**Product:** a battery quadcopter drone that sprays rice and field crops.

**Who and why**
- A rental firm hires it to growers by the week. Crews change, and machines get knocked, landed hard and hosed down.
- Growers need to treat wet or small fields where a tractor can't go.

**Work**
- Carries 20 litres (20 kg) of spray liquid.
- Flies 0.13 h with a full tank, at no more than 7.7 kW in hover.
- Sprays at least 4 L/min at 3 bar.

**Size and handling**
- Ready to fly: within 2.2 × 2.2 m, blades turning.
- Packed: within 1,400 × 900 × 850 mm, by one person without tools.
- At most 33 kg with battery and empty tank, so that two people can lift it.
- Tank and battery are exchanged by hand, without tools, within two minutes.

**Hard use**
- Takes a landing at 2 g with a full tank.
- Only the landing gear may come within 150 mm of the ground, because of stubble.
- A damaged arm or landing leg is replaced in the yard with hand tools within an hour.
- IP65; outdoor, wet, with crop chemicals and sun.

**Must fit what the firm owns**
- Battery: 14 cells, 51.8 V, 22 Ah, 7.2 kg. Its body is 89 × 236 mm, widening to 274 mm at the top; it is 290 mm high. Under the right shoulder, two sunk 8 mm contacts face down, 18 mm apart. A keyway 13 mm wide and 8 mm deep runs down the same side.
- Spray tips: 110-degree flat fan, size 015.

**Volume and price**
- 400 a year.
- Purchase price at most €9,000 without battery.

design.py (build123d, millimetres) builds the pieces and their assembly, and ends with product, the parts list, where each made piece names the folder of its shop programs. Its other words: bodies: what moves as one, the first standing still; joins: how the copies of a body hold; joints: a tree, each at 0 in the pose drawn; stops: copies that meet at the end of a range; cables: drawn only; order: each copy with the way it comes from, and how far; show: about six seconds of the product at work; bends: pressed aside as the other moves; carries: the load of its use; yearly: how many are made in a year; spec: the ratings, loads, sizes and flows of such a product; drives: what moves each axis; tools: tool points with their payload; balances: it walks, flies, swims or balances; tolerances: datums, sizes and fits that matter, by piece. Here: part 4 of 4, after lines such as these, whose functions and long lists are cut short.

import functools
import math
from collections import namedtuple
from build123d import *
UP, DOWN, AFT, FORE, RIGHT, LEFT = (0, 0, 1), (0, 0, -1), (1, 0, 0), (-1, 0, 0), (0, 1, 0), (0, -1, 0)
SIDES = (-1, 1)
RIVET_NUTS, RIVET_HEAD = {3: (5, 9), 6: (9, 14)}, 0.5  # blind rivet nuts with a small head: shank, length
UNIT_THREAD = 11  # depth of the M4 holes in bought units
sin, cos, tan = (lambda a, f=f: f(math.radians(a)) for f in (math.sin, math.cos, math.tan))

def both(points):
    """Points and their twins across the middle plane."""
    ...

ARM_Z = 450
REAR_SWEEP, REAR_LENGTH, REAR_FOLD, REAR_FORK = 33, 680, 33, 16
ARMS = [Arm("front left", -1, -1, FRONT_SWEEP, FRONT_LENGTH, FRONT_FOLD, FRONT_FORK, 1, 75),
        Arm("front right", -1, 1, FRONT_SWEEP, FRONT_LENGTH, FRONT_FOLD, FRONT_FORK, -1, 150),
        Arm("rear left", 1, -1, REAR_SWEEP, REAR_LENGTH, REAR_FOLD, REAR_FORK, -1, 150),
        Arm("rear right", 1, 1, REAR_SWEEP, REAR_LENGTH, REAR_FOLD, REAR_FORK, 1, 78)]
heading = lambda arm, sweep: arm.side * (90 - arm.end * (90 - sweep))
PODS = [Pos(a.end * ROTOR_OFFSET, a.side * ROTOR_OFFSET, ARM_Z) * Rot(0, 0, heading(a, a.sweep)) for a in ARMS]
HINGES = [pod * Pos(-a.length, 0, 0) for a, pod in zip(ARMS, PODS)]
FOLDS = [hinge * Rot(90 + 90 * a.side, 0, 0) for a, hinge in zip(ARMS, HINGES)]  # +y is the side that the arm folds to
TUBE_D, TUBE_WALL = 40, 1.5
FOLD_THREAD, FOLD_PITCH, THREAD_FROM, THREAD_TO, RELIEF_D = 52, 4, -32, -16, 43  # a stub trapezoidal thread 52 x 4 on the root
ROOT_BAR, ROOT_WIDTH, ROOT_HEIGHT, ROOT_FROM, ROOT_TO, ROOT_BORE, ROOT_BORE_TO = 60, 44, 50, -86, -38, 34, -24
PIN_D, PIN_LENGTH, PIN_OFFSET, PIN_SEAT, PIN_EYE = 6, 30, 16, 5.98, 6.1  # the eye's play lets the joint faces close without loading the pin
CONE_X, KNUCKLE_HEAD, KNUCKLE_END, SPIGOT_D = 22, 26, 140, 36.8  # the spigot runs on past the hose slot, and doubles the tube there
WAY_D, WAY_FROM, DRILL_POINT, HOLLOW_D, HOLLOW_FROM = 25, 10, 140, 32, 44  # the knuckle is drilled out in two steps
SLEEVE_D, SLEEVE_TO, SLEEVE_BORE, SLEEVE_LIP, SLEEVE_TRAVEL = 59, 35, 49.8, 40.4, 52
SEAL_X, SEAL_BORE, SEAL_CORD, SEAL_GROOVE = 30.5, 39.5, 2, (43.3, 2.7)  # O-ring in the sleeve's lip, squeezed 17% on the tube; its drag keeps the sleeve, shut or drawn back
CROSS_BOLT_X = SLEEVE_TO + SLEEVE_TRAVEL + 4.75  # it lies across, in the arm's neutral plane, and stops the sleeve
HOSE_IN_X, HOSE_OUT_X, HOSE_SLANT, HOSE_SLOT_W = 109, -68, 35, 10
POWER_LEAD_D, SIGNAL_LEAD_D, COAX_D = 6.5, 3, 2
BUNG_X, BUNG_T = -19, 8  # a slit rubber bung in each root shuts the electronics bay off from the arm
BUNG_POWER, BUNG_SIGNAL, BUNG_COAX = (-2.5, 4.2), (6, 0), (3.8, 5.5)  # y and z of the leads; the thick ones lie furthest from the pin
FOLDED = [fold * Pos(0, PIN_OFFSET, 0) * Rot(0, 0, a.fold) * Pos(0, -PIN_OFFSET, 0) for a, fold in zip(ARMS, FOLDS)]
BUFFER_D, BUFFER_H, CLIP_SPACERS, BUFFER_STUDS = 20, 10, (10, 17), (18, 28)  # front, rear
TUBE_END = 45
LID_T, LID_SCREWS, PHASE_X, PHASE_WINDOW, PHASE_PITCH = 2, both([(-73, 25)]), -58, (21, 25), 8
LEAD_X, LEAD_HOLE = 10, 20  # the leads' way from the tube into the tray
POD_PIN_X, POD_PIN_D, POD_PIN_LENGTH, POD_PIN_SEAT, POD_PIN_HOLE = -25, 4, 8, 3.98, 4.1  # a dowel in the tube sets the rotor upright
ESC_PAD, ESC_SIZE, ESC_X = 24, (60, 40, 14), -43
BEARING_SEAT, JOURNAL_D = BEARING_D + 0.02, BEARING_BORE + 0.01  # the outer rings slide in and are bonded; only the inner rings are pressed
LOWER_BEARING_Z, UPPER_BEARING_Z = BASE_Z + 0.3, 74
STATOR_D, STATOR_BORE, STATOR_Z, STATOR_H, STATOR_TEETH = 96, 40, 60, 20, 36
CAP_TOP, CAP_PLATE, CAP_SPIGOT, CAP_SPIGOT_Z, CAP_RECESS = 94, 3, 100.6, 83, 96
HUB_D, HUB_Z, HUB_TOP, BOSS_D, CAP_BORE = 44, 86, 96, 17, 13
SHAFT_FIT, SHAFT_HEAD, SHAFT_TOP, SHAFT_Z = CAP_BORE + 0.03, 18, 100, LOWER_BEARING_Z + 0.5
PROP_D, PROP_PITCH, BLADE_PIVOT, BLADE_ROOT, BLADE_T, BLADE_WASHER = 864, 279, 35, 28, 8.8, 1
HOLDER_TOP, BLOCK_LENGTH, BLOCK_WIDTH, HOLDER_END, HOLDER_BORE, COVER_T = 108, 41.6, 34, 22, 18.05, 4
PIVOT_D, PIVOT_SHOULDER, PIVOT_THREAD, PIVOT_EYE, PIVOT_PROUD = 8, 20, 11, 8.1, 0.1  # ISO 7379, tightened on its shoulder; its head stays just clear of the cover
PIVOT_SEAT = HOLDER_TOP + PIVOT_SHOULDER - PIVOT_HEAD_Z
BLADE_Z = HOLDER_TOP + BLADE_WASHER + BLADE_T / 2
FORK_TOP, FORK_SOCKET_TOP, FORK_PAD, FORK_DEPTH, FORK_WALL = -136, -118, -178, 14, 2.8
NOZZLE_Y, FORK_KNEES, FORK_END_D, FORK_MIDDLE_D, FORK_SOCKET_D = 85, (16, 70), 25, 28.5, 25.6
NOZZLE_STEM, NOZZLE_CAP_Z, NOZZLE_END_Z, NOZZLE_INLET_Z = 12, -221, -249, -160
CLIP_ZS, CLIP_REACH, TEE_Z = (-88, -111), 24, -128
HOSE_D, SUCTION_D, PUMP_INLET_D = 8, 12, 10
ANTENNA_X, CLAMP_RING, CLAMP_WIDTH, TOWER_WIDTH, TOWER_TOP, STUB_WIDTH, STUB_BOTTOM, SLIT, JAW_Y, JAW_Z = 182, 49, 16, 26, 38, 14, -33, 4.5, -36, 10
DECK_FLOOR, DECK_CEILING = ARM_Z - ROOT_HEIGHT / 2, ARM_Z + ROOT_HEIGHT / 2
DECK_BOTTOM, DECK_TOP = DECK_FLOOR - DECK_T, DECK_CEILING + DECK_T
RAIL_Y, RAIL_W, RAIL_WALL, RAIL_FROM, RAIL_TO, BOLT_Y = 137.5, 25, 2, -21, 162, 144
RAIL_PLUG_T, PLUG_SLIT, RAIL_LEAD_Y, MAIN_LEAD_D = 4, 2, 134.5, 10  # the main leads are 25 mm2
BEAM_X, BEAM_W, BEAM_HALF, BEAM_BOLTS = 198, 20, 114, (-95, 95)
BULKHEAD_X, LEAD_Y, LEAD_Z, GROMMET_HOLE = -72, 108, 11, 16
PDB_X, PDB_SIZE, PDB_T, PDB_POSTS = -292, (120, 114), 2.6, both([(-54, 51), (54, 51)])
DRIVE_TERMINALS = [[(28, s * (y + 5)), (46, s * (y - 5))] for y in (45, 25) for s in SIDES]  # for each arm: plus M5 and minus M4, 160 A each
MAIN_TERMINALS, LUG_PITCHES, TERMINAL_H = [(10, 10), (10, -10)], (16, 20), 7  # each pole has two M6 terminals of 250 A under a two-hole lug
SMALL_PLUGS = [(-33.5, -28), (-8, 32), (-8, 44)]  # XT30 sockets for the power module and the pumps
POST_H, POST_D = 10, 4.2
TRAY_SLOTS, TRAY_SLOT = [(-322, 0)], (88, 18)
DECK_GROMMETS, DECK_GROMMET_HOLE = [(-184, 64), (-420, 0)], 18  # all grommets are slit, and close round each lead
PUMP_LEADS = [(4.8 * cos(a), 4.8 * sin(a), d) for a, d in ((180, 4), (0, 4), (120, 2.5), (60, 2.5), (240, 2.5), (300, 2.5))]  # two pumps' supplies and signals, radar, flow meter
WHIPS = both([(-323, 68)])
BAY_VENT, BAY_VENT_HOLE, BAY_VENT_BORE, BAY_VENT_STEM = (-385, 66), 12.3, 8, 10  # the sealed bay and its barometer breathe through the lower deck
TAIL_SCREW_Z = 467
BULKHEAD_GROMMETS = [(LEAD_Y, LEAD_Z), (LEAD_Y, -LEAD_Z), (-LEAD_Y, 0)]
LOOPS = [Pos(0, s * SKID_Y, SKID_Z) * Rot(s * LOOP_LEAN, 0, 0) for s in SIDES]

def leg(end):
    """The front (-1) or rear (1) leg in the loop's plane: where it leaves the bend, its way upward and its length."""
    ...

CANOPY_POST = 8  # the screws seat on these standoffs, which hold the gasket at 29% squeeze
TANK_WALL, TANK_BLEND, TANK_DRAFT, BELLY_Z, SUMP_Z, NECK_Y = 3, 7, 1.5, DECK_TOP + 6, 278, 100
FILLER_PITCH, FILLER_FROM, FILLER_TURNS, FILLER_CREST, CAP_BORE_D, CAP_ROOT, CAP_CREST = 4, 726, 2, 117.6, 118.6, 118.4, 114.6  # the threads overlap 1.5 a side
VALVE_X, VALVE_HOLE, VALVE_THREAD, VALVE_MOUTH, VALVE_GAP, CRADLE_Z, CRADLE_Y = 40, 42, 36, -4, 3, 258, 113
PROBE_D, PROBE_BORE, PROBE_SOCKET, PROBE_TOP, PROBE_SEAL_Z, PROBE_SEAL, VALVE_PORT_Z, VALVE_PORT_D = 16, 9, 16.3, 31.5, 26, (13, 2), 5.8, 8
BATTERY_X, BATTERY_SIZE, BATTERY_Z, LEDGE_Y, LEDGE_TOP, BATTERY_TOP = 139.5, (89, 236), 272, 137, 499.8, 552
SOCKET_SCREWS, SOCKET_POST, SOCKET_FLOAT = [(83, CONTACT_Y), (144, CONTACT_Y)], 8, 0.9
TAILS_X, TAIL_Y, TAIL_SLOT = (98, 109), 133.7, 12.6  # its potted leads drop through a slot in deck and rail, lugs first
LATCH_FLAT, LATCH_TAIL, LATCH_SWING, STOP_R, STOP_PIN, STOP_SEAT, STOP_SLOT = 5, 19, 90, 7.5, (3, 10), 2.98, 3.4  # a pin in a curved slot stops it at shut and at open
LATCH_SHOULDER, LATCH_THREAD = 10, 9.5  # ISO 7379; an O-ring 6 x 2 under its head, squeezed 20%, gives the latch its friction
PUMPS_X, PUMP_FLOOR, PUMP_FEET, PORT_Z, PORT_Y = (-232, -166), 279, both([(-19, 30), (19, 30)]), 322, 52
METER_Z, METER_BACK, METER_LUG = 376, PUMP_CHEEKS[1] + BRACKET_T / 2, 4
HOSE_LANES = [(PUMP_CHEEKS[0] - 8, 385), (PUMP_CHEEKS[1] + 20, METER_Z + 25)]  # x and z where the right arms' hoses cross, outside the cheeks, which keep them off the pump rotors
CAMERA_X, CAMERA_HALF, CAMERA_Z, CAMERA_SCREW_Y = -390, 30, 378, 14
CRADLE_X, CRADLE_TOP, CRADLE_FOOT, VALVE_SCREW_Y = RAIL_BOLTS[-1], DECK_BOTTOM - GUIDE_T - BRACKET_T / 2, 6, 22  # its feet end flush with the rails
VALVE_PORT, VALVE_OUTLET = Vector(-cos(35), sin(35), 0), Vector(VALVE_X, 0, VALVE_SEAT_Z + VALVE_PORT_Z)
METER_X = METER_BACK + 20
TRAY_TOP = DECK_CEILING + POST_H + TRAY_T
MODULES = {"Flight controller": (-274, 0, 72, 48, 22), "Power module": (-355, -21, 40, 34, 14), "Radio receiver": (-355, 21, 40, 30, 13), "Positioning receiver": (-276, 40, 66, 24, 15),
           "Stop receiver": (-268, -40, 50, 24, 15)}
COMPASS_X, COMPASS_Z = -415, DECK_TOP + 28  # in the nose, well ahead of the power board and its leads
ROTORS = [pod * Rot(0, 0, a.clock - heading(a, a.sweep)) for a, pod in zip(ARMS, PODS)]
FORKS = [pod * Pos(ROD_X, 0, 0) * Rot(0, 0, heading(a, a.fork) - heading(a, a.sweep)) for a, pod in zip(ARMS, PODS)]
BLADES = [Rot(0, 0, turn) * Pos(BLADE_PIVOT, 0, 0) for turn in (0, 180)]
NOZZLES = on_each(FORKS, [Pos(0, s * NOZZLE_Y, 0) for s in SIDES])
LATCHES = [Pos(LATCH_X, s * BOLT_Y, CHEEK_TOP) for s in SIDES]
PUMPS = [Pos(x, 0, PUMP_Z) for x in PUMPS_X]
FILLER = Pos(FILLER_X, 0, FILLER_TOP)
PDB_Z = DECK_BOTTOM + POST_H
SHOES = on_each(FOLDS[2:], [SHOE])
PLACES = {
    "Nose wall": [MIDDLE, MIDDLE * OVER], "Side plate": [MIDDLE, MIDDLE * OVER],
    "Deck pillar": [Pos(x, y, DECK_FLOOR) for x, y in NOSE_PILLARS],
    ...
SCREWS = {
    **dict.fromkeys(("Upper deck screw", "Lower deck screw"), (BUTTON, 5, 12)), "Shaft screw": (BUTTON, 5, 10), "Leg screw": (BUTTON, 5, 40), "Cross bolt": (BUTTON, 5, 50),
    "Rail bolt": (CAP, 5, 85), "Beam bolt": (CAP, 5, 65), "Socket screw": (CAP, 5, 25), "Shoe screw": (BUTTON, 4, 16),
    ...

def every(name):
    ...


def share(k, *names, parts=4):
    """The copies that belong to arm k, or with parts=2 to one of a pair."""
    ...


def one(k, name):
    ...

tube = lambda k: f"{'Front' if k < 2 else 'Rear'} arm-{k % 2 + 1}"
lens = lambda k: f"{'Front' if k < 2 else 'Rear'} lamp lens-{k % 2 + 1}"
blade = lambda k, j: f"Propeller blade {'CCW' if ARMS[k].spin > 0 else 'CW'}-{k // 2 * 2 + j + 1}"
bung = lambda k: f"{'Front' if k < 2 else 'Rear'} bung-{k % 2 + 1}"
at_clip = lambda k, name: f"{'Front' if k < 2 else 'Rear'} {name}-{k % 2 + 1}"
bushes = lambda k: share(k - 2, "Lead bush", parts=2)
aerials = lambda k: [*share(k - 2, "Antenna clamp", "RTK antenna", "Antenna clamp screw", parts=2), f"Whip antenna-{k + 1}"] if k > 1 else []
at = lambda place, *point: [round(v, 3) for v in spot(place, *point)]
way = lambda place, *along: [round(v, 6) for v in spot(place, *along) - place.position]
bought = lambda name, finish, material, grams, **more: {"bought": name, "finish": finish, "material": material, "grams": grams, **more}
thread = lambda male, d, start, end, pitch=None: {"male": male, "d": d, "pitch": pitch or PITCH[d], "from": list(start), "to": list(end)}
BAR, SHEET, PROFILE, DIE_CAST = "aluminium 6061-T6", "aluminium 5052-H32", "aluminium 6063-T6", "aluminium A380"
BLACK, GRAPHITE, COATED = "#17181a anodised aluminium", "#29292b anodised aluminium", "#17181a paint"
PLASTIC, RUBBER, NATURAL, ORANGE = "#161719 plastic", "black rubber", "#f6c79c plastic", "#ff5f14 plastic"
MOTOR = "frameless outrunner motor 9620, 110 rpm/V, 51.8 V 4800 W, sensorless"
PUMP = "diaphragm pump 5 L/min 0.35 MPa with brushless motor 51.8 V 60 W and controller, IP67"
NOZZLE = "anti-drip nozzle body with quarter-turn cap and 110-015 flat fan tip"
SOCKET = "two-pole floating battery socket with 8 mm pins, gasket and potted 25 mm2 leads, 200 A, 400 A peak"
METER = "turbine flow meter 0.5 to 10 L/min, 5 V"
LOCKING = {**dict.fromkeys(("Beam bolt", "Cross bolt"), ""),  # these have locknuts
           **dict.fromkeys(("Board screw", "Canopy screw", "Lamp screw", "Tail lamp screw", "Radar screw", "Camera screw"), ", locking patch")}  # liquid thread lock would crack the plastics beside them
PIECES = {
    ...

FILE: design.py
    **{name: {"bought": f"{standard} M{d}x{length} A2" + LOCKING.get(name, ", thread lock")} for name, (standard, d, length) in SCREWS.items()},
    **dict.fromkeys(("Frame nut", "Cross nut"), {"bought": "ISO7040 M5 stainless"}), **dict.fromkeys(("Bearing outer ring", "Bearing inner ring"), {"bought": "BEARING 6001"}),  # sealed, clearance C3; the balls are left out
    "Fold pin": {"bought": f"ISO2338 {PIN_D}x{PIN_LENGTH} stainless"}, "Standoff": {"bought": f"STANDOFF M3x{POST_H}"}, "Latch ring": {"bought": "ORING 6x2"}, "Wave washer": {"bought": "DIN137 M8", "material": "stainless spring steel 301"},
    "Pod pin": {"bought": f"ISO2338 {POD_PIN_D}x{POD_PIN_LENGTH} stainless"}, "Latch pin": {"bought": "ISO2338 {}x{} stainless".format(*STOP_PIN)}, "Valve seal": {"bought": "ORING {}x{}".format(*PROBE_SEAL), "material": "rubber FKM"},
    "Blade washer": bought("PTFE washer 8.4 x 16 x 1", "white plastic", "PTFE", 0.3), "Socket washer": bought("large washer ISO 7093, 3.2 x 9, stainless", "stainless steel", "stainless steel 304", 0.4),
    "Shaft washer": bought("thick washer DIN 7349, 5.3 x 15 x 2, stainless, 200 HV", "stainless steel", "stainless steel 304", 2.4),
    "Blade pivot": bought("shoulder screw ISO 7379 8 x 20, M6, stainless, thread lock", "stainless steel", "stainless steel 304", 15, threads=[thread(True, 6, (0, 0, -PIVOT_SHOULDER), (0, 0, -PIVOT_SHOULDER - PIVOT_THREAD))]),
    "Latch pivot": bought("shoulder screw ISO 7379 6 x 10, M5, stainless, thread lock", "stainless steel", "stainless steel 304", 6, threads=[thread(True, 5, (0, 0, -LATCH_SHOULDER), (0, 0, -LATCH_SHOULDER - LATCH_THREAD))]),
    "Deck pillar": bought("hexagon spacer M5 x 50, anodised aluminium", BLACK, BAR, 6, threads=[thread(False, 5, (0, 0, 0), (0, 0, 16)), thread(False, 5, (0, 0, ROOT_HEIGHT), (0, 0, ROOT_HEIGHT - 16))]),
    "Guide sleeve": bought("spacer sleeve 7 x 5.5 x 20, stainless", "stainless steel", "stainless steel 304", 2.3), "Rail sleeve": bought("spacer sleeve 7 x 5.5 x 50, stainless", "stainless steel", "stainless steel 304", 5.8),
    "Socket post": {"bought": f"STANDOFF M3x{SOCKET_POST}"}, **dict.fromkeys(("Bracket nut", "Meter nut", "Radar nut"), {"bought": "CLINCH M4"}), "Whip nut": {"bought": "CLINCH M6"},
    "Canopy post": {"bought": f"STANDOFF M3x{CANOPY_POST}"}, "Canopy washer": {"bought": "ISO7089 M3 stainless"}, "Sleeve seal": {"bought": f"ORING {SEAL_BORE}x{SEAL_CORD}"},
    **{name: bought(f"blind rivet nut M{d}, small head, aluminium", "aluminium", SHEET, grams, threads=[thread(False, d, (0, 0, RIVET_HEAD), (0, 0, -RIVET_NUTS[d][1]))])
       for name, d, grams in (("Clip nut", 6, 1.4), ("Tail lamp nut", 3, 0.3))},  # the bulge behind the wall is left out
    "Lead bush": bought("cable bush 3 x 5", RUBBER, "rubber EPDM", 0.1),
    **{name: bought(f"slit sealing grommet {size}", RUBBER, "rubber EPDM", grams) for name, size, grams in (
        ("Lead grommet", "16 mm, bore 10", 1), ("Lamp grommet", "16 mm, bore 2.5", 1.3), ("Deck grommet", "18 mm, bores 2 x 4 and 4 x 2.5", 1.7), ("Camera grommet", "18 mm, bore 3", 2))},
    "Front bung": bought("slit gland insert 20 mm, bores 2 x 6.5 and 3", RUBBER, "rubber EPDM", 2.4), "Rear bung": bought("slit gland insert 20 mm, bores 2 x 6.5, 3 and 2 x 2", RUBBER, "rubber EPDM", 2.3),
    "Arm clip": bought("spring tool clip for 40 mm tube, plastic-coated", PLASTIC, "stainless spring steel 301", 20, flexible=True),
    **{f"{end} clip spacer": bought(f"spacer 15 x 6.6 x {length}, aluminium", BLACK, BAR, round(0.39 * length, 1)) for end, length in zip(("Front", "Rear"), CLIP_SPACERS)},
    **{f"{end} arm buffer": bought(f"rubber buffer {BUFFER_D} x {BUFFER_H} with M6 x {stud} stud, thread lock", RUBBER, "rubber EPDM", grams, threads=[thread(True, 6, (0, 0, 0), (0, 0, -stud))])
       for end, stud, grams in zip(("Front", "Rear"), BUFFER_STUDS, (10, 12))},
    "Stator": bought(MOTOR, "steel", "electrical steel M270-35A", 335), "Stator winding": bought(MOTOR, "copper", "copper", 145), "Magnet ring": bought(MOTOR, COATED, "mild steel S235", 185),
    "Speed controller": bought("field-oriented speed controller 14S, 80 A, 120 A peak, potted, with 12 V lamp output", "aluminium", BAR, 95),
    **{f"Propeller blade {hand}": bought(f"folding propeller blade 34 x 11 in, {hand}, carbon-filled nylon", "#29292b plastic", "PA6-GF30", 92) for hand in ("CW", "CCW")},
    "Nozzle body": bought(NOZZLE, PLASTIC, "acetal (POM)", 24, threads=[thread(True, NOZZLE_STEM, (0, 0, NOZZLE_INLET_Z), (0, 0, FORK_PAD - 1), 1.5)]), "Nozzle cap": bought(NOZZLE, "#0aa7f0 plastic", "acetal (POM)", 9),
    **dict.fromkeys(("Nozzle nut", "Vent nut"), bought("nylon locknut M12 x 1.5", PLASTIC, "PA6", 1.5, threads=[thread(False, NOZZLE_STEM, (0, 0, 0), (0, 0, 6), 1.5)])),
    "Bay vent": bought("pressure vent M12 x 1.5 with water-repellent mesh, splash cap and seal, IP65", PLASTIC, "PA6", 2.5, threads=[thread(True, NOZZLE_STEM, (0, 0, BAY_VENT_STEM), (0, 0, 0), 1.5)]),
    "Hose clip": bought("double snap clip 20 / 8", PLASTIC, "PA6", 1.5, flexible=True), "Hose tee": bought("push-in hose tee 8 mm", ORANGE, "acetal (POM)", 3),
    "Pump": bought(PUMP, PLASTIC, "PA6-GF30", 280, threads=[thread(False, 4, (x, y, 0), (x, y, UNIT_THREAD)) for x, y in PUMP_FEET]), "Pump rotor": bought(PUMP, BLACK, BAR, 110),
    "Outlet tee": bought("push-in twin branch 8 mm", PLASTIC, "acetal (POM)", 14), "Inlet manifold": bought("push-in manifold 12 mm to 2 x 10 mm", PLASTIC, "acetal (POM)", 24),
    "Flow meter": bought(METER, PLASTIC, "acetal (POM)", 75), "Flow meter cover": bought(METER, "grey plastic", "PC", 6),
    "Height radar": bought("24 GHz height radar, 12 V 2 W, IP67", PLASTIC, "ASA", 115),
    "Camera": bought("pilot's camera with two lamps, 12 V 4 W, IP67", PLASTIC, "ASA", 95,
                     threads=[thread(False, 4, (CAMERA_X + dx, y, CAMERA_Z), (CAMERA_X + dx, y - math.copysign(UNIT_THREAD, y), CAMERA_Z)) for dx, y in both([(-10, CAMERA_HALF), (10, CAMERA_HALF)])]),
    "Tail lamp": bought("status lamp module, 5 V 1 W", "white plastic", "PC", 20),
    "RTK antenna": bought("helical RTK antenna with M8 stud", PLASTIC, "ASA", 24, threads=[thread(True, 8, (0, 0, 0), (0, 0, -10))]),
    "Whip antenna": bought("2.4 GHz whip antenna with M6 stud", PLASTIC, "TPU", 9, threads=[thread(True, 6, (0, 0, 0), (0, 0, -8))]),
    "Flight controller": bought("flight controller with gyroscopes and barometer, 5 V 3 W", "dark grey paint", BAR, 87),
    "Power module": bought("power module 14S to 5 V and 12 V, 3 A each, fused", "dark grey paint", BAR, 40),
    "Radio receiver": bought("2.4 GHz radio and video unit, 12 V 4 W", "dark grey paint", BAR, 35), "Positioning receiver": bought("RTK positioning receiver, 5 V 2 W", "dark grey paint", BAR, 45),
    "Compass": bought("satellite antenna and compass on its mast, 5 V", PLASTIC, "ABS", 45),
    "Stop receiver": bought("868 MHz receiver with built-in antenna for the loader's stop button, 5 V 0.5 W", PLASTIC, "ABS", 20),
    "Battery": bought("lithium battery pack in an aluminium case, 14S 51.8 V 22 Ah, with protection board, thermistor, power switch and anti-spark plug", "#d4d2cc paint", BAR, 7200),
    "Battery socket": bought(SOCKET, "#e8b416 plastic", "PA6-GF30 V0", 10), "Socket contact": bought(SOCKET, "gold", "brass C360", 7), "Socket gasket": bought(SOCKET, RUBBER, "foam", 0.2),
    "Valve boss": bought("spin-weld tank boss M36 x 1.5", NATURAL, "HDPE", 4, threads=[thread(False, VALVE_THREAD, (0, 0, -2), (0, 0, 6), 1.5)]),
    "Tank valve": bought("self-closing tank valve with strainer and seal, M36 x 1.5", PLASTIC, "PP", 16, threads=[thread(True, VALVE_THREAD, (0, 0, 6), (0, 0, -2), 1.5)]),
    "Valve seat": bought("tank valve probe 16 mm with 12 mm hose tail", PLASTIC, "acetal (POM)", 18, threads=[thread(False, 4, (0, y, 0), (0, y, 9)) for y in (-VALVE_SCREW_Y, VALVE_SCREW_Y)]),
    "Filler strainer": bought("basket strainer 88 mm", "white plastic", "PP", 22), "Breather": bought("umbrella breather valve 6 mm", NATURAL, "silicone", 1),
}

BODIES = {"frame": ["Lower deck-1"], "tank": ["Tank-1", "Filler neck-1", "Valve boss-1", "Tank valve-1", "Filler strainer-1"], "filler cap": ["Filler cap-1", "Cap gasket-1", "Breather-1"], "battery": ["Battery-1"]}
JOINS = [["Valve boss-1", "Tank-1", "weld"], ["Filler neck-1", "Tank-1", "weld"], ["Filler strainer-1", "Filler neck-1", "rests"], ["Breather-1", "Filler cap-1", "snap"], ["Cap gasket-1", "Filler cap-1", "press"],
         *[[post, "Lower deck-1" if n < 4 else "Upper deck-1", "press"] for n, post in enumerate(every("Standoff"))],
         *[[f"{name}-1", "Avionics tray-1", "glue"] for name in MODULES], ["Compass-1", "Upper deck-1", "glue"], *[[seat, "Upper deck-1", "glue"] for seat in every("Tank seat")],
         *[[nut, sheet, "press"] for name, sheet in (("Socket post", "Upper deck-1"), ("Canopy post", "Upper deck-1"), ("Bracket nut", "Lower deck-1"), ("Whip nut", "Lower deck-1"), ("Meter nut", "Pump bracket-1"),
                                                ("Radar nut", "Pump bracket-1")) for nut in every(name)],
         ["Clip nut-1", "Left rail-1", "crimp"], ["Clip nut-2", "Right rail-1", "crimp"], *[[nut, "Rear beam-1", "crimp"] for nut in every("Tail lamp nut")], ["Rail plug-1", "Right rail-1", "press"],
         *[[grommet, sheet, "press"] for name, sheet in (("Lead", "Bulkhead-1"), ("Lamp", "Bulkhead-1"), ("Deck", "Lower deck-1"), ("Camera", "Lower deck-1")) for grommet in every(f"{name} grommet")],
         *[[sleeve, f"Bay guide-{j + 1}", "press"] for j in (0, 1) for sleeve in share(j, "Guide sleeve", parts=2)],
         *[[foot, f"Landing loop-{n // 2 + 1}", "press"] for n, foot in enumerate(every("Foot"))],
         *[[f"{place} {side} socket-1", loop, "glue"] for place in ("Front", "Rear") for side, loop in zip(("left", "right"), every("Landing loop"))],
         *[[pin, cheek, "press"] for pin, cheek in zip(every("Latch pin"), every("Battery cheek"))],
         *[[fitting, f"Pump-{n}", "press"] for n in (1, 2) for fitting in (f"Outlet tee-{n}", "Inlet manifold-1")]]
JOINTS, STOPS, DRIVES = [], [], []
PARKED = [{f"{a.name} rotor": a.spin * (heading(a, a.sweep) + 90 - a.clock) % 360, f"{a.name} blade 1": 90, f"{a.name} blade 2": -90} for a in ARMS]
UNLOCKED = [{f"{a.name} lock": 360 * SLEEVE_TRAVEL / FOLD_PITCH} for a in ARMS]
for k, a in enumerate(ARMS):
    arm, rotor, sleeve = (f"{a.name} {part}" for part in ("arm", "rotor", "sleeve"))
    BODIES[arm] = [tube(k), lens(k), *aerials(k), *bushes(k), *share(
        k, "Fold knuckle", "Cross bolt", "Cross nut", "Motor mount", "Pod pin", "Clamp cap", "Speed controller", "Mount lid", "Motor base", "Stator", "Stator winding", "Bearing outer ring", "Clamp screw", "Motor screw",
        "Lid screw", "Lamp board", "Lamp screw", "Rod plug", "Plug screw", "Spray rod", "Nozzle fork", "Nozzle body", "Nozzle cap", "Nozzle nut", "Hose clip", "Hose tee")]
    BODIES[sleeve] = share(k, "Lock sleeve", "Sleeve seal")
    BODIES[rotor] = share(k, "Rotor cap", "Magnet ring", "Motor shaft", "Bearing inner ring", "Bearing spacer", "Shaft washer", "Shaft screw", "Blade holder", "Hub cover", "Hub screw", "Blade pivot", "Blade washer", "Wave washer")
    JOINS += [[one(k, "Fold pin"), one(k, "Fold root"), "press"], [one(k, "Fold knuckle"), tube(k), "glue"], [one(k, "Motor mount"), tube(k), "clamp"], [one(k, "Clamp cap"), tube(k), "clamp"],
              [one(k, "Speed controller"), one(k, "Motor mount"), "glue"], [one(k, "Stator"), one(k, "Motor base"), "glue"], [one(k, "Magnet ring"), one(k, "Rotor cap"), "glue"],
              [one(k, "Motor shaft"), one(k, "Rotor cap"), "press"], *[[ring, one(k, "Motor base"), "glue"] for ring in share(k, "Bearing outer ring")],
              [one(k, "Pod pin"), one(k, "Motor mount"), "press"], [bung(k), one(k, "Fold root"), "press"],
              *[[ring, one(k, "Motor shaft"), "press"] for ring in share(k, "Bearing inner ring")], [one(k, "Lamp board"), tube(k), "glue"], [one(k, "Rod plug"), one(k, "Spray rod"), "glue"], [one(k, "Nozzle fork"), one(k, "Spray rod"), "glue"],
              *[[clip, one(k, "Spray rod"), "clamp"] for clip in share(k, "Hose clip")], [one(k, "Hose tee"), share(k, "Hose clip")[1], "clamp"], *[[clamp, tube(k), "clamp"] for clamp in aerials(k)[:1]],
              *[[bush, tube(k), "press"] for bush in bushes(k)]]
    first = {**UNLOCKED[k + 2], **PARKED[k + 2], f"{ARMS[k + 2].name} fold": REAR_FOLD} if k < 2 else {}
    JOINTS += [{"name": f"{a.name} fold", "type": "hinge", "on": "frame", "moves": arm, "at": at(FOLDS[k], 0, PIN_OFFSET, 0), "axis": [0, 0, -a.side], "range": [0, a.fold], "after": {**UNLOCKED[k], **PARKED[k], **first}},
               {"name": f"{a.name} lock", "type": "screw", "on": arm, "moves": sleeve, "at": at(HINGES[k], 0, 0, 0), "axis": way(HINGES[k], *AFT), "pitch": FOLD_PITCH, "range": [0, *UNLOCKED[k].values()], "comes_out": True,
                "holds_by": [one(k, "Sleeve seal"), tube(k)]},  # it leaves its thread after four turns and slides the rest of the way
               {"name": rotor, "type": "hinge", "on": arm, "moves": rotor, "at": at(PODS[k], 0, 0, STATOR_Z), "axis": [0, 0, a.spin]}]
    STOPS += [{"joint": f"{a.name} fold", "at": 0, "between": share(k, "Fold knuckle", "Fold root")},
              {"joint": f"{a.name} fold", "at": a.fold, "between": share(k, "Fold knuckle", "Fold root") if k < 2 else [tube(k), at_clip(k, "arm buffer")]},
              {"joint": f"{a.name} lock", "at": 0, "between": share(k, "Lock sleeve", "Fold knuckle")}]
    DRIVES.append({"joint": rotor, "by": share(k, "Stator", "Magnet ring"), "rated": 5.6, "peak": 9, "speed": 4600 * 6, "brake": False})  # 0.087 N m an ampere; a full-tank hover takes 4.7 to 5 N m
    for j in (0, 1):
        name = f"{a.name} blade {j + 1}"
        BODIES[name] = [blade(k, j)]
        JOINTS.append({"name": name, "type": "hinge", "on": rotor, "moves": name, "at": at(ROTORS[k] * BLADES[j], 0, 0, BLADE_Z), "axis": [0, 0, 1], "range": [-90, 90], "holds_by": [share(k, "Blade washer")[j + 2], blade(k, j)]})
for j, side in enumerate(("left", "right")):
    BODIES[f"{side} latch"], BODIES[pump := f"{('front', 'rear')[j]} pump"] = [f"Battery latch-{j + 1}"], [f"Pump rotor-{j + 1}"]
    JOINTS += [{"name": f"{side} latch", "type": "hinge", "on": "frame", "moves": f"{side} latch", "at": at(LATCHES[j], 0, 0, 0), "axis": [0, 0, SIDES[j]], "range": [0, LATCH_SWING],
                "holds_by": [f"Latch ring-{j + 1}", f"Battery latch-{j + 1}"]},
               {"name": pump, "type": "hinge", "on": "frame", "moves": pump, "at": at(PUMPS[j], 0, 0, 80), "axis": [0, 0, 1]}]
    STOPS += [{"joint": f"{side} latch", "at": end, "between": share(j, "Battery latch", "Latch pin", parts=2)} for end in (0, LATCH_SWING)]
    DRIVES.append({"joint": pump, "by": [f"Pump-{j + 1}", f"Pump rotor-{j + 1}"], "rated": 0.15, "peak": 0.4, "speed": 3000 * 6, "brake": False})
JOINTS += [{"name": "tank", "type": "slide", "on": "frame", "moves": "tank", "at": [0, 0, ARM_Z], "axis": [0, 0, 1], "range": [0, 320], "comes_out": True, "holds_by": ["Tank seat-1", "Tank-1"]},
           {"name": "battery", "type": "slide", "on": "frame", "moves": "battery", "at": [BATTERY_X, 0, ARM_Z], "axis": [0, 0, 1], "range": [0, 240], "comes_out": True, "holds_by": "hand", "after": {"tank": 320, "left latch": LATCH_SWING, "right latch": LATCH_SWING}},  # a hand holds it only while it is lifted; seated, the two latches keep it
           {"name": "filler cap", "type": "screw", "on": "tank", "moves": "filler cap", "at": at(FILLER, 0, 0, 0), "axis": [0, 0, 1], "pitch": FILLER_PITCH, "range": [0, 1080], "comes_out": True}]
STOPS += [{"joint": "tank", "at": 0, "between": ["Tank-1", "Tank seat-1"]}, {"joint": "battery", "at": 0, "between": ["Battery-1", "Upper deck-1"]}]


def put(names, along=None, travel=40, **more):
    return {"put": [names] if isinstance(names, str) else list(names), **({"from": list(along), "travel": travel} if along else {}), **more}


def drive_in(name, numbers=None, travel=None):
    """Screws go in along their own axes; those that point the same way, in one step."""
    steps = {}
    for n, (copy, place) in enumerate(zip(every(name), PLACES[name])):
        if numbers is None or n in numbers:
            steps.setdefault(tuple(round(v, 5) + 0.0 for v in way(place, *UP)), []).append(copy)
    return [put(names, along, travel or (SCREWS[name][2] + 3 if name in SCREWS else 12)) for along, names in steps.items()]


def group(name, steps, along, travel, **more):
    return [{"group": name, "steps": steps}, put(f"@{name}", along, travel, **more)]


def gear_steps(j):
    s, side = SIDES[j], ("left", "right")[j]
    steps = [put(f"Landing loop-{j + 1}"), *[put(foot) | {"along": f"Landing loop-{j + 1}"} for foot in share(j, "Foot", parts=2)],
             *[put(f"{place} {side} socket-1", way(LOOPS[j], *leg(end)[1]), 70) for end, place in ((-1, "Front"), (1, "Rear"))], *drive_in("Leg screw", (2 * j, 2 * j + 1))]
    return group(f"{side} landing gear", steps, (0, s, 0), 160)


def arm_steps(k):
    a, out, n = ARMS[k], way(PODS[k], *AFT), lambda count: range(k * count, (k + 1) * count)
    (upper, lower), (upper_in, lower_in) = share(k, "Bearing outer ring"), share(k, "Bearing inner ring")
    motor = [put(one(k, "Motor base")), put([upper, upper_in], DOWN), put(one(k, "Bearing spacer"), DOWN), put([lower, lower_in], DOWN), put(share(k, "Stator", "Stator winding"), UP),
             *group(f"{a.name} bell", [put(one(k, "Rotor cap")), put(one(k, "Motor shaft"), UP, 60), put(one(k, "Magnet ring"), DOWN)], UP, 60), put(one(k, "Shaft washer"), DOWN), *drive_in("Shaft screw", n(1))]
    rod = [put(one(k, "Nozzle fork")), *[put(share(2 * k + j, "Nozzle body", "Nozzle cap", parts=8), DOWN, 50) for j in (0, 1)], put(share(k, "Nozzle nut"), UP, 25), put(one(k, "Spray rod"), UP),
           put(share(k, "Hose clip")[1], UP, 90), put(one(k, "Hose tee"), way(FORKS[k], *FORE)), put(share(k, "Hose clip")[0], UP, 70)]
    steps = [put(bung(k), out, 30), *group(f"{a.name} tube", [put(one(k, "Fold knuckle")), put(tube(k), out, 125)], out, 40), put(one(k, "Fold pin"), UP),
             *group(f"{a.name} lock", [put(one(k, "Lock sleeve")), put(one(k, "Sleeve seal"), out, 12)], None, None,
                    path=[[round(move * v, 3) for v in out] for move in (5 * FOLD_PITCH, a.length + 70)], lead=FOLD_PITCH, at=at(HINGES[k], 0, 0, 0)),
             *drive_in("Cross bolt", n(1)), *drive_in("Cross nut", n(1))]
    if k > 1:
        clamp, stub, screw, whip = aerials(k)
        steps += [put(bushes(k)[0], DOWN, 10), put(bushes(k)[1], UP, 10), put(clamp, out, a.length - 100), put(screw, UP), put(stub, UP), put(whip, DOWN)]
    return steps + [put(one(k, "Motor mount"), UP), put(one(k, "Pod pin"), UP), put(one(k, "Clamp cap"), DOWN), *drive_in("Clamp screw", n(4)), put(one(k, "Speed controller"), UP), put(one(k, "Mount lid"), UP), *drive_in("Lid screw", n(2)),
                    *group(f"{a.name} motor", motor, UP, 40), *drive_in("Motor screw", n(4)), put(one(k, "Lamp board"), out), put(lens(k), out), *drive_in("Lamp screw", n(1)),
                    put(one(k, "Rod plug"), DOWN), *drive_in("Plug screw", n(2)), *group(f"{a.name} spray rod", rod, DOWN, 40)]


def propeller_steps(k):
    washers = share(k, "Blade washer")
    hub = [put(one(k, "Blade holder")), put(washers[:2], UP), put([blade(k, 0), blade(k, 1)], UP), put(washers[2:], UP), put(share(k, "Wave washer"), UP), put(one(k, "Hub cover"), UP),
           put(share(k, "Blade pivot"), UP)]  # the pivots place the cover before the hub screws clamp it
    return [*group(f"{ARMS[k].name} propeller", hub, UP, 40), *drive_in("Hub screw", range(4 * k, 4 * k + 4))]


ORDER = [
    put("Lower deck-1"), put(every("Standoff")[:4], DOWN), put(every("Bracket nut") + every("Whip nut"), UP), put(["Deck grommet-1", "Camera grommet-1"], DOWN), put(every("Fold root"), UP, 60), *drive_in("Lower deck screw", range(16)),
    put("Bay vent-1", DOWN), put("Vent nut-1", UP),
    put(every("Nose wall"), UP, 60), put(every("Side plate"), UP, 60), put("Bulkhead-1", UP, 60), *drive_in("Wall screw"), put(every("Lead grommet") + every("Lamp grommet"), FORE, 15),
    *[put(shoe, way(place, *LEFT)) for shoe, place in zip(every("Clip shoe"), SHOES)], *drive_in("Shoe screw"),
    put(every("Deck pillar") + every("Leg block"), UP, 60), *drive_in("Lower deck screw", (16, 17)), put(["Left rail-1", "Right rail-1", "Rear beam-1"], UP, 60),
    put(every("Rail sleeve"), UP, 60), *drive_in("Clip nut", travel=20), *drive_in("Tail lamp nut"),
    *group("upper deck", [put("Upper deck-1"), put(every("Standoff")[4:] + every("Canopy post") + every("Socket post"), DOWN), put("Tank seat-1", RIGHT), put("Tank seat-2", LEFT)], UP, 40),
    *drive_in("Upper deck screw", range(24)), *drive_in("Beam bolt"), *drive_in("Frame nut", (6, 7)),
    *gear_steps(0), *gear_steps(1), *drive_in("Socket screw"), *drive_in("Upper deck screw", (24, 25)), *drive_in("Lower deck screw", range(18, 22)),
    *[step for j in (0, 1) for step in group(f"guide {j + 1}", [put(f"Bay guide-{j + 1}"), put(share(j, "Guide sleeve", parts=2), DOWN)], DOWN, 40)],
    *group("cradle", [put("Valve cradle-1"), put("Valve seat-1", UP), put("Valve seal-1", UP), *drive_in("Valve screw")], DOWN, 40), *drive_in("Rail bolt", range(6)), *drive_in("Frame nut", range(6)),
    put(["Battery socket-1", *every("Socket contact"), "Socket gasket-1"], UP), put(every("Socket washer"), UP), *drive_in("Board screw", (8, 9)), put("Rail plug-1", FORE, 8),
    put(every("Battery cheek"), UP), put(every("Latch pin"), UP), *drive_in("Rail bolt", range(6, 10)),
    *[put(copy, way(FOLDED[k], *LEFT), 70) for k in range(4) for copy in (at_clip(k, "clip spacer"), one(k, "Arm clip"), at_clip(k, "arm buffer"))],
    put("Tail lamp-1", AFT), *drive_in("Tail lamp screw"),
    *group("pump set", [put("Pump bracket-1"), put(every("Meter nut"), FORE, 15), put(every("Radar nut"), UP, 15), *[put([f"Pump-{n}", f"Pump rotor-{n}"], UP, 150) for n in (1, 2)], *drive_in("Pump screw"),
                        put("Height radar-1", DOWN), *drive_in("Radar screw", travel=60), put(every("Outlet tee"), LEFT), put("Inlet manifold-1", RIGHT)], DOWN, 60),
    put("Camera bracket-1", DOWN), *drive_in("Bracket screw", travel=200), put(["Flow meter-1", "Flow meter cover-1"], AFT, 30), *drive_in("Meter screw", travel=60), put("Camera-1", DOWN, 60), *drive_in("Camera screw"), put(every("Whip antenna")[:2], DOWN),
    *[step for k in range(4) for step in arm_steps(k)],
    put("Power board-1", UP, 80), *drive_in("Board screw", range(4)), put("Avionics tray-1", UP), *drive_in("Board screw", range(4, 8)), put([f"{name}-1" for name in MODULES], UP), put("Compass-1", UP, 70),
    put("Canopy gasket-1", UP, 90), put("Canopy-1", UP, 120), put(every("Canopy washer"), UP, 10), *drive_in("Canopy screw"),
    put("Battery-1", UP, 260), put(every("Battery latch"), UP), put(every("Latch ring"), UP), put(every("Latch pivot"), UP),
    *group("tank", [put("Tank-1"), put("Filler neck-1", UP), put("Valve boss-1", DOWN), put("Tank valve-1", DOWN), put("Filler strainer-1", UP, 60),
                    *group("filler cap", [put("Filler cap-1"), put("Cap gasket-1", DOWN, 50), put("Breather-1", DOWN, 50)], UP, 50, lead=FILLER_PITCH, at=at(FILLER, 0, 0, 0))], UP, 340),
    *[step for k in range(4) for step in propeller_steps(k)]]

def cable(d, finish, *route, free=()):
    """A cable through the corners of its route, each (body, point), bent to a little over three diameters; it sweeps wider round the corners where it hangs free."""
    bodies, points = [body for body, _ in route], [Vector(*point) for _, point in route]
    legs = [b - a for a, b in zip(points, points[1:])]
    back = [0, *[(6 if n in free else 3.2) * d * tan(a.get_angle(b) / 2) for n, (a, b) in enumerate(zip(legs, legs[1:]), 1)], 0]
    room = [min(1, leg.length / (a + b + 1e-9)) for leg, a, b in zip(legs, back, back[1:])]
    back = [0, *[b * min(pair) for b, pair in zip(back[1:], zip(room, room[1:]))], 0]
    through = []
    for n, leg in enumerate(legs):
        along = leg.normalized()
        for body, point in ((bodies[n], points[n] + along * back[n]), (bodies[n + 1], points[n + 1] - along * back[n + 1])):
            if not through or (point - Vector(through[-1][1])).length > 1:
                through.append([body, [round(v, 2) for v in point], [round(v, 4) for v in along]])
    return {"d": d, "finish": finish, "through": through}


fixed = lambda *points: [("frame", p) for p in points]
within = lambda body, place, *points: [(body, at(place, *p)) for p in points]
RED_WIRE, BLACK_WIRE, PHASE_WIRE, HOSE = "#c01818 plastic", RUBBER, "#e0561c plastic", ORANGE
PDB_TOP, SIGNAL_Z = PDB_Z + PDB_T, DECK_CEILING - 7
SLOT_X, PORT_TOP = TRAY_SLOTS[0][0], TRAY_TOP + 9


def from_module(name, y, d, z=SIGNAL_Z):
    """Out of a module's face toward the slot in the tray, and down through it."""
    x, _, length, *_ = MODULES[name]
    toward = math.copysign(1, SLOT_X - x)
    face = x + toward * length / 2
    return fixed((face, y, PORT_TOP), (face + toward * 3.2 * d, y, PORT_TOP), (face + toward * 3.2 * d, y, z))


def through_fold(k, bung_at, bolt_at):
    """From the bay through the root's bung, across the joint and past the cross bolt; y counts toward the pin."""
    reach, s = (-125, -130)[k > 1], -ARMS[k].side
    on = lambda body, place, *xs: within(body, HINGES[k], *[(x, s * place[0], place[1]) for x in xs])
    return [*on("frame", bung_at, reach, BUNG_X + BUNG_T), *on(f"{ARMS[k].name} arm", bung_at, HOLLOW_FROM), *on(f"{ARMS[k].name} arm", bolt_at, CROSS_BOLT_X - 20, KNUCKLE_END)]


def slack(k, y, z, swing):
    """Waves in the tube hold the length that the fold draws out: 37 mm in front, 11 mm behind."""
    start, count = ((175, 8), (230, 3))[k > 1]
    return within(f"{ARMS[k].name} arm", HINGES[k], *[(start + 34 * n, y + swing * ARMS[k].side * (-1) ** n, z) for n in range(count)])


def arm_cables(k):
    a, arm, pod, hinge = ARMS[k], f"{ARMS[k].name} arm", PODS[k], HINGES[k]
    face, rear, cables, lug = ESC_X + ESC_SIZE[0] / 2, k > 1, [], PDB_TOP + TERMINAL_H + POWER_LEAD_D / 2
    for pole, (x, y), finish in zip((1, -1), DRIVE_TERMINALS[k], (RED_WIRE, BLACK_WIRE)):
        turn, lane = (-135 if rear else -160) - 5 * pole, -4.6 * pole * a.side
        cables.append(cable(POWER_LEAD_D, finish, *fixed((PDB_X + x, y, lug), (turn, y, lug)), *through_fold(k, (BUNG_POWER[0], pole * BUNG_POWER[1]), (-7, 6.5 * pole)), *slack(k, lane, 1, 10),
                            *within(arm, pod, (-70, lane, 1), (-25, lane, -9), (LEAD_X + 2, lane, -9), (LEAD_X + 2, lane, 32), (face, lane, 32))))
    y = a.side * (3.5 if rear else 14)
    cables.append(cable(SIGNAL_LEAD_D, BLACK_WIRE, *from_module("Flight controller", y, 3), *fixed((-125 if rear else -160, y, SIGNAL_Z)), *through_fold(k, BUNG_SIGNAL, (8, 5)),
                        *slack(k, 0, 9, -8), *within(arm, pod, (-70, 0, 8), (LEAD_X - 5, 0, 8), (LEAD_X - 5, 0, 28), (face, 0, 28))))
    for y in (-PHASE_PITCH, 0, PHASE_PITCH):
        cables.append(cable(6.5, PHASE_WIRE, *within(arm, pod, (PHASE_X - 11, y, ESC_PAD + ESC_SIZE[2]), (PHASE_X - 1, y, 52), (-46, y, 52), (-39, y, STATOR_Z - 3))))
    cables.append(cable(2.5, BLACK_WIRE, *within(arm, pod, (face, 0, 35), (LEAD_X + 6.5, 0, 35), (LEAD_X + 6.5, 0, 0), (TUBE_END, 0, 0))))
    if rear:
        for name, y, s, z, end in (("Positioning receiver", 35 + 2 * a.side, 1, 10, TOWER_TOP - 6), ("Radio receiver", 25 + 1.5 * a.side, -1, -5.5, STUB_BOTTOM + 4)):
            level = SIGNAL_Z + (3 if s > 0 else -3.5)
            cables.append(cable(COAX_D, BLACK_WIRE, *from_module(name, y, 2, level), *fixed((-135, y, level)), *through_fold(k, (BUNG_COAX[0], s * BUNG_COAX[1]), (3.5, 9) if s > 0 else (8, -5)),
                                *within(arm, hinge, (ANTENNA_X - 12, 0, z), (ANTENNA_X, 0, z), (ANTENNA_X, 0, end))))
    return cables


def spray_hoses(k):
    """From a pump's outlet to the arm, inside its tube, down the rod and from the tee to both nozzles."""
    a, arm, s = ARMS[k], f"{ARMS[k].name} arm", ARMS[k].side
    x, low, run = PUMPS_X[k > 1], -TUBE_D / 2, -11
    near, far, top = -PORT_Y - 32, -PORT_Y - 12, PORT_Z + 12
    lane, level = HOSE_LANES[k > 1]
    start = [(x, near, top), (x, near, 385)] if s < 0 else [(x, far, top), (x, far, top + 26), (lane, far, level), (lane, -far, level)]
    under = [(-110, s * 135, 396), (-50, s * 165, 398)] if k > 1 else [(-214, s * 176, 385)]
    aside = [(ANTENNA_X + dx, 6, run) for dx in (-15, 15)] * (k > 1)  # past the antenna's lead
    climb = lambda z: (z - low) / tan(HOSE_SLANT)
    hoses = [cable(HOSE_D, HOSE, *fixed(*start, *under), *within(arm, HINGES[k], (40, 0, -50), (HOSE_IN_X + climb(-50), 0, -50), (HOSE_IN_X + climb(run), 0, run), *aside),
                   *within(arm, PODS[k], (HOSE_OUT_X - climb(run), 0, run), (HOSE_OUT_X - climb(-34), 0, -34)),
                   *within(arm, FORKS[k], (-CLIP_REACH, 0, CLIP_ZS[0] + 20), (-CLIP_REACH, 0, TEE_Z + 24)), free=(1, 2, 3) if s < 0 else ())]
    for side in SIDES:
        hoses.append(cable(HOSE_D, HOSE, *within(arm, FORKS[k], (-CLIP_REACH, side * 8, TEE_Z), (-CLIP_REACH, side * 30, TEE_Z), (0, side * NOZZLE_Y, TEE_Z + 6), (0, side * NOZZLE_Y, NOZZLE_INLET_Z - 6))))
    return hoses


def body_cables():
    (gx, gy), (cx, cy) = DECK_GROMMETS
    cables = []
    for x, low, (y, z), (tx, ty), finish in zip(TAILS_X, (443, 432.5), BULKHEAD_GROMMETS, MAIN_TERMINALS, (RED_WIRE, BLACK_WIRE)):
        z, lug = z + ARM_Z, PDB_TOP + TERMINAL_H + MAIN_LEAD_D / 2
        cables.append(cable(MAIN_LEAD_D, finish, *fixed((x, TAIL_Y, DECK_CEILING), (x, TAIL_Y, low), (50, TAIL_Y, low), (5, RAIL_LEAD_Y, z), (RAIL_FROM - 9, RAIL_LEAD_Y, z), (BULKHEAD_X + 9, y, z), (BULKHEAD_X - 35, y, z),
                                              (BULKHEAD_X - 35, ty, z), (BULKHEAD_X - 100, ty, lug), (PDB_X + tx, ty, lug))))
    (mx, my), *pump_plugs = SMALL_PLUGS
    cables.append(cable(3, BLACK_WIRE, *from_module("Power module", my, 3, PDB_TOP + 8)))
    side, drop = 38, lambda n, z, low=372: [(gx + PUMP_LEADS[n][0], gy + PUMP_LEADS[n][1], level) for level in (z, low)]
    for n, ((px, py), x, y) in enumerate(zip(pump_plugs, PUMPS_X, (7, 10.5))):
        cables.append(cable(4, BLACK_WIRE, *fixed((PDB_X + px, py, PDB_TOP + 8), (PDB_X + px, py, 457), (-220, py, 457), *drop(n, 457), (x + 6, gy - 8, 341), (x + 6, side, 341))))
        cables.append(cable(2.5, BLACK_WIRE, *from_module("Flight controller", y, 2.5), *fixed((-225, y, SIGNAL_Z), *drop(n + 2, SIGNAL_Z), (x - 6, gy - 4, 341), (x - 6, side, 341))))
    cables.append(cable(2.5, BLACK_WIRE, *from_module("Flight controller", -7, 2.5), *fixed((-215, -7, SIGNAL_Z), *drop(4, SIGNAL_Z, 378), (gx, 80, 345), (gx, 80, 270), (gx, 24, 270))))
    cables.append(cable(2.5, BLACK_WIRE, *from_module("Flight controller", -10.5, 2.5), *fixed((-205, -10.5, SIGNAL_Z), *drop(5, SIGNAL_Z, 408), (METER_X - 10, gy - 4.5, METER_Z + 15), (METER_X - 10, 22, METER_Z + 15))))
    tail_y = BULKHEAD_GROMMETS[2][0]
    cables.append(cable(2.5, BLACK_WIRE, *from_module("Flight controller", 0, 2.5), *fixed(
        (-92, 0, SIGNAL_Z), (-92, tail_y, ARM_Z), (BULKHEAD_X + 12, tail_y, ARM_Z), (-35, -122.5, ARM_Z), (BEAM_X - 5, -122.5, ARM_Z), (BEAM_X - 5, 0, TAIL_SCREW_Z), (BEAM_X + BEAM_W / 2 + 2, 0, TAIL_SCREW_Z))))
    cables.append(cable(3, BLACK_WIRE, *from_module("Radio receiver", 19, 3, 464), *fixed((cx, cy, 464), (cx, cy, 396))))
    for (x, y), port in zip(WHIPS, (30, 33)):
        cables.append(cable(2, BLACK_WIRE, *from_module("Radio receiver", port, 2, 460), *fixed((x - 12, y * 0.6, 460), (x, y, 460), (x, y, DECK_BOTTOM + 2))))
    face = lambda name, end: MODULES[name][0] + end * MODULES[name][2] / 2
    back, high = face("Flight controller", 1), TRAY_TOP + 11
    return cables + [cable(3, BLACK_WIRE, *fixed((face("Power module", 1), -19, PORT_TOP), (face("Flight controller", -1), -19, PORT_TOP))),
                     cable(3, BLACK_WIRE, *fixed((face("Radio receiver", 1), 17, TRAY_TOP + 4), (face("Flight controller", -1), 17, TRAY_TOP + 4))),
                     cable(2.5, BLACK_WIRE, *fixed((face("Power module", -1), -12, PORT_TOP), (face("Power module", -1) - 10, -12, PORT_TOP), (face("Power module", -1) - 10, 12, PORT_TOP), (face("Radio receiver", -1), 12, PORT_TOP))),
                     cable(2.5, BLACK_WIRE, *fixed((face("Positioning receiver", 1), 35, high), (back + 10, 35, high), (back + 10, 14, high), (back, 14, high))),
                     cable(2.5, BLACK_WIRE, *fixed((face("Stop receiver", 1), -35, high), (back + 10, -35, high), (back + 10, -14, high), (back, -14, high))),
                     cable(2.5, BLACK_WIRE, *fixed((COMPASS_X + 26, 0, COMPASS_Z), (face("Flight controller", -1), 0, COMPASS_Z)))]


def suction_hoses():
    return [cable(SUCTION_D, RUBBER, *fixed(VALVE_OUTLET + VALVE_PORT * 28, VALVE_OUTLET + VALVE_PORT * 60, (METER_X, 6, VALVE_OUTLET.Z), (METER_X, 6, METER_Z - 26))),
            cable(SUCTION_D, RUBBER, *fixed((METER_X, 28, METER_Z), (METER_X, 142, METER_Z), (METER_X + 44, 126, PORT_Z - 80), (METER_X - 20, PORT_Y + 10, PORT_Z), (PUMPS_X[1] + 14, PORT_Y + 10, PORT_Z)))]


# Supply rails. There is no wired stop: the pilot disarms by radio, the loader's radio button blocks the drives on the ground, and the battery's own switch cuts all rails.
#   51.8 V, 150 A in hover with a full tank, 380 A peak: battery, its socket, two 25 mm2 leads, terminals J1, J10 and J2, J11 of the power board (500 A a pole).
#     Four rotor motors, 37 A in hover and 95 A peak each: terminals J3 to J6 and J12 to J15 (160 A), two 8 mm2 leads in each arm, speed controller, three phase wires.
#     Two pumps, 2.5 A peak each: fuses F2 and F3, sockets J8 and J9, 4 mm two-core leads, a sealed plug at the pump, controller in the pump.
#     Power module, 1.5 A: fuse F1, socket J7, 3 mm two-core lead.
#   12 V, 3 A from the power module: radio unit and through it the camera; height radar by way of the flight controller.
#   5 V, 3 A from the power module: flight controller, and from it positioning receiver, stop receiver, compass, flow meter and tail lamp.
#   12 V, 0.1 A from each speed controller: its lamp board, by a 2.5 mm two-core lead.
# Signals: the flight controller reaches each speed controller by a 3 mm lead and each pump, the radar and the flow meter by a 2.5 mm lead; antennas hang on 2 mm coaxial leads.
# Power leads are silicone, and run in braided sleeve through the arms and folds. Sleeves, plugs, lugs with their screws, ties and hose clamps are left out
CABLES = [*body_cables(), *[c for k in range(4) for c in arm_cables(k)], *suction_hoses(), *[h for k in range(4) for h in spray_hoses(k)]]

# The spray liquid has one way from the tank to the eight nozzles, 4.7 L/min at 3 bar. Its hoses stand among the cables, so only its stretches through valve, meter, pumps and a nozzle are listed
WATER_WAYS = [([VALVE_X - 30, 0, SUMP_Z + 15], at(Pos(VALVE_OUTLET), *VALVE_PORT * 22)), ([METER_X, 6, METER_Z - 15], [METER_X, 20, METER_Z]),
              *[([PUMPS_X[1] - 5, PORT_Y + 10, PORT_Z], [x, -PORT_Y - 32, PORT_Z + 5]) for x in PUMPS_X],
              (at(NOZZLES[0], 0, 0, NOZZLE_INLET_Z - 15), at(NOZZLES[0], 0, 0, NOZZLE_END_Z + 6))]
PEAK_THRUST = 216  # newtons on each rotor: about 1.8 times its share of the weight with a full tank
RUNNING = {**{name: 1800 + angle for parked in PARKED for name, angle in parked.items() if name.endswith("rotor")}, "front pump": 1800, "rear pump": 1800}
STOWED = {name: value for step in (*PARKED, *UNLOCKED) for name, value in step.items() if not name.endswith("rotor")}
folds = lambda arms, part: {f"{a.name} fold": part * a.fold for a in arms}

product = {
    "name": "Agricultural spraying quadcopter drone",
    "yearly": 400,
    "pieces": PIECES, "bodies": BODIES, "joins": JOINS, "joints": JOINTS, "stops": STOPS, "drives": DRIVES, "cables": CABLES, "order": ORDER,
    "bends": [[one(k, "Arm clip"), piece] for k in range(4) for piece in (tube(k), one(k, "Fold knuckle"))],
    "tools": [{"on": "Tank-1", "at": [0, 0, BELLY_Z], "payload_kg": 20}],
    "carries": [{"on": ["Tank-1"], "newtons": 200}],
    "balances": True,
    "tolerances": {"Motor base": {"features": [{"at": [0, 0, UPPER_BEARING_Z], "d": BEARING_SEAT, "size": "JS7", "ra": 1.6}]},
                   "Motor shaft": {"features": [{"at": [0, 0, z], "d": d, "size": size, "ra": 0.8} for z, d, size in ((UPPER_BEARING_Z, JOURNAL_D, "h5"), (CAP_TOP, SHAFT_FIT, "js6"))]},
                   "Rotor cap": {"features": [{"at": [0, 0, HUB_Z], "d": CAP_BORE, "size": "JS6"}]},
                   **{name: {"features": [{"at": [s * BLADE_PIVOT, 0, z], "d": d, "position": 0.05} for s in SIDES]}
                      for name, z, d in (("Blade holder", HOLDER_TOP - PIVOT_SEAT / 2, PIVOT_D), ("Hub cover", COVER_T / 2, PIVOT_EYE))}},
    "show": [{"light": True, "seconds": 0.3}, {"move": RUNNING, "seconds": 3, "steady": True}, {"move": STOWED, "seconds": 1},
             {"move": folds(ARMS[2:], 1), "seconds": 0.6}, {"move": folds(ARMS[:2], 1), "seconds": 1.2}],
    "spec": {"grams": 26000,
             "volts": 51.8, "watts": 7700, "run_hours": 0.13, "ip": 65, "use": "outdoor, wet",  # IP65 rests on potted drives, the gaskets, bungs and grommets of the electronics bay, and sealant in its seams and tab slots; the sealant is left out
             "loads": [{"on": holder, "newtons": PEAK_THRUST, "way": list(UP), "at": at(pod, 0, 0, BLADE_Z)} for holder, pod in zip(every("Blade holder"), PODS)],
             "flows": [{"of": "water", "in": inlet, "out": outlet, "bore": 4, **({"bar": 3.5} if n > 1 else {})} for n, (inlet, outlet) in enumerate(WATER_WAYS)]},
}
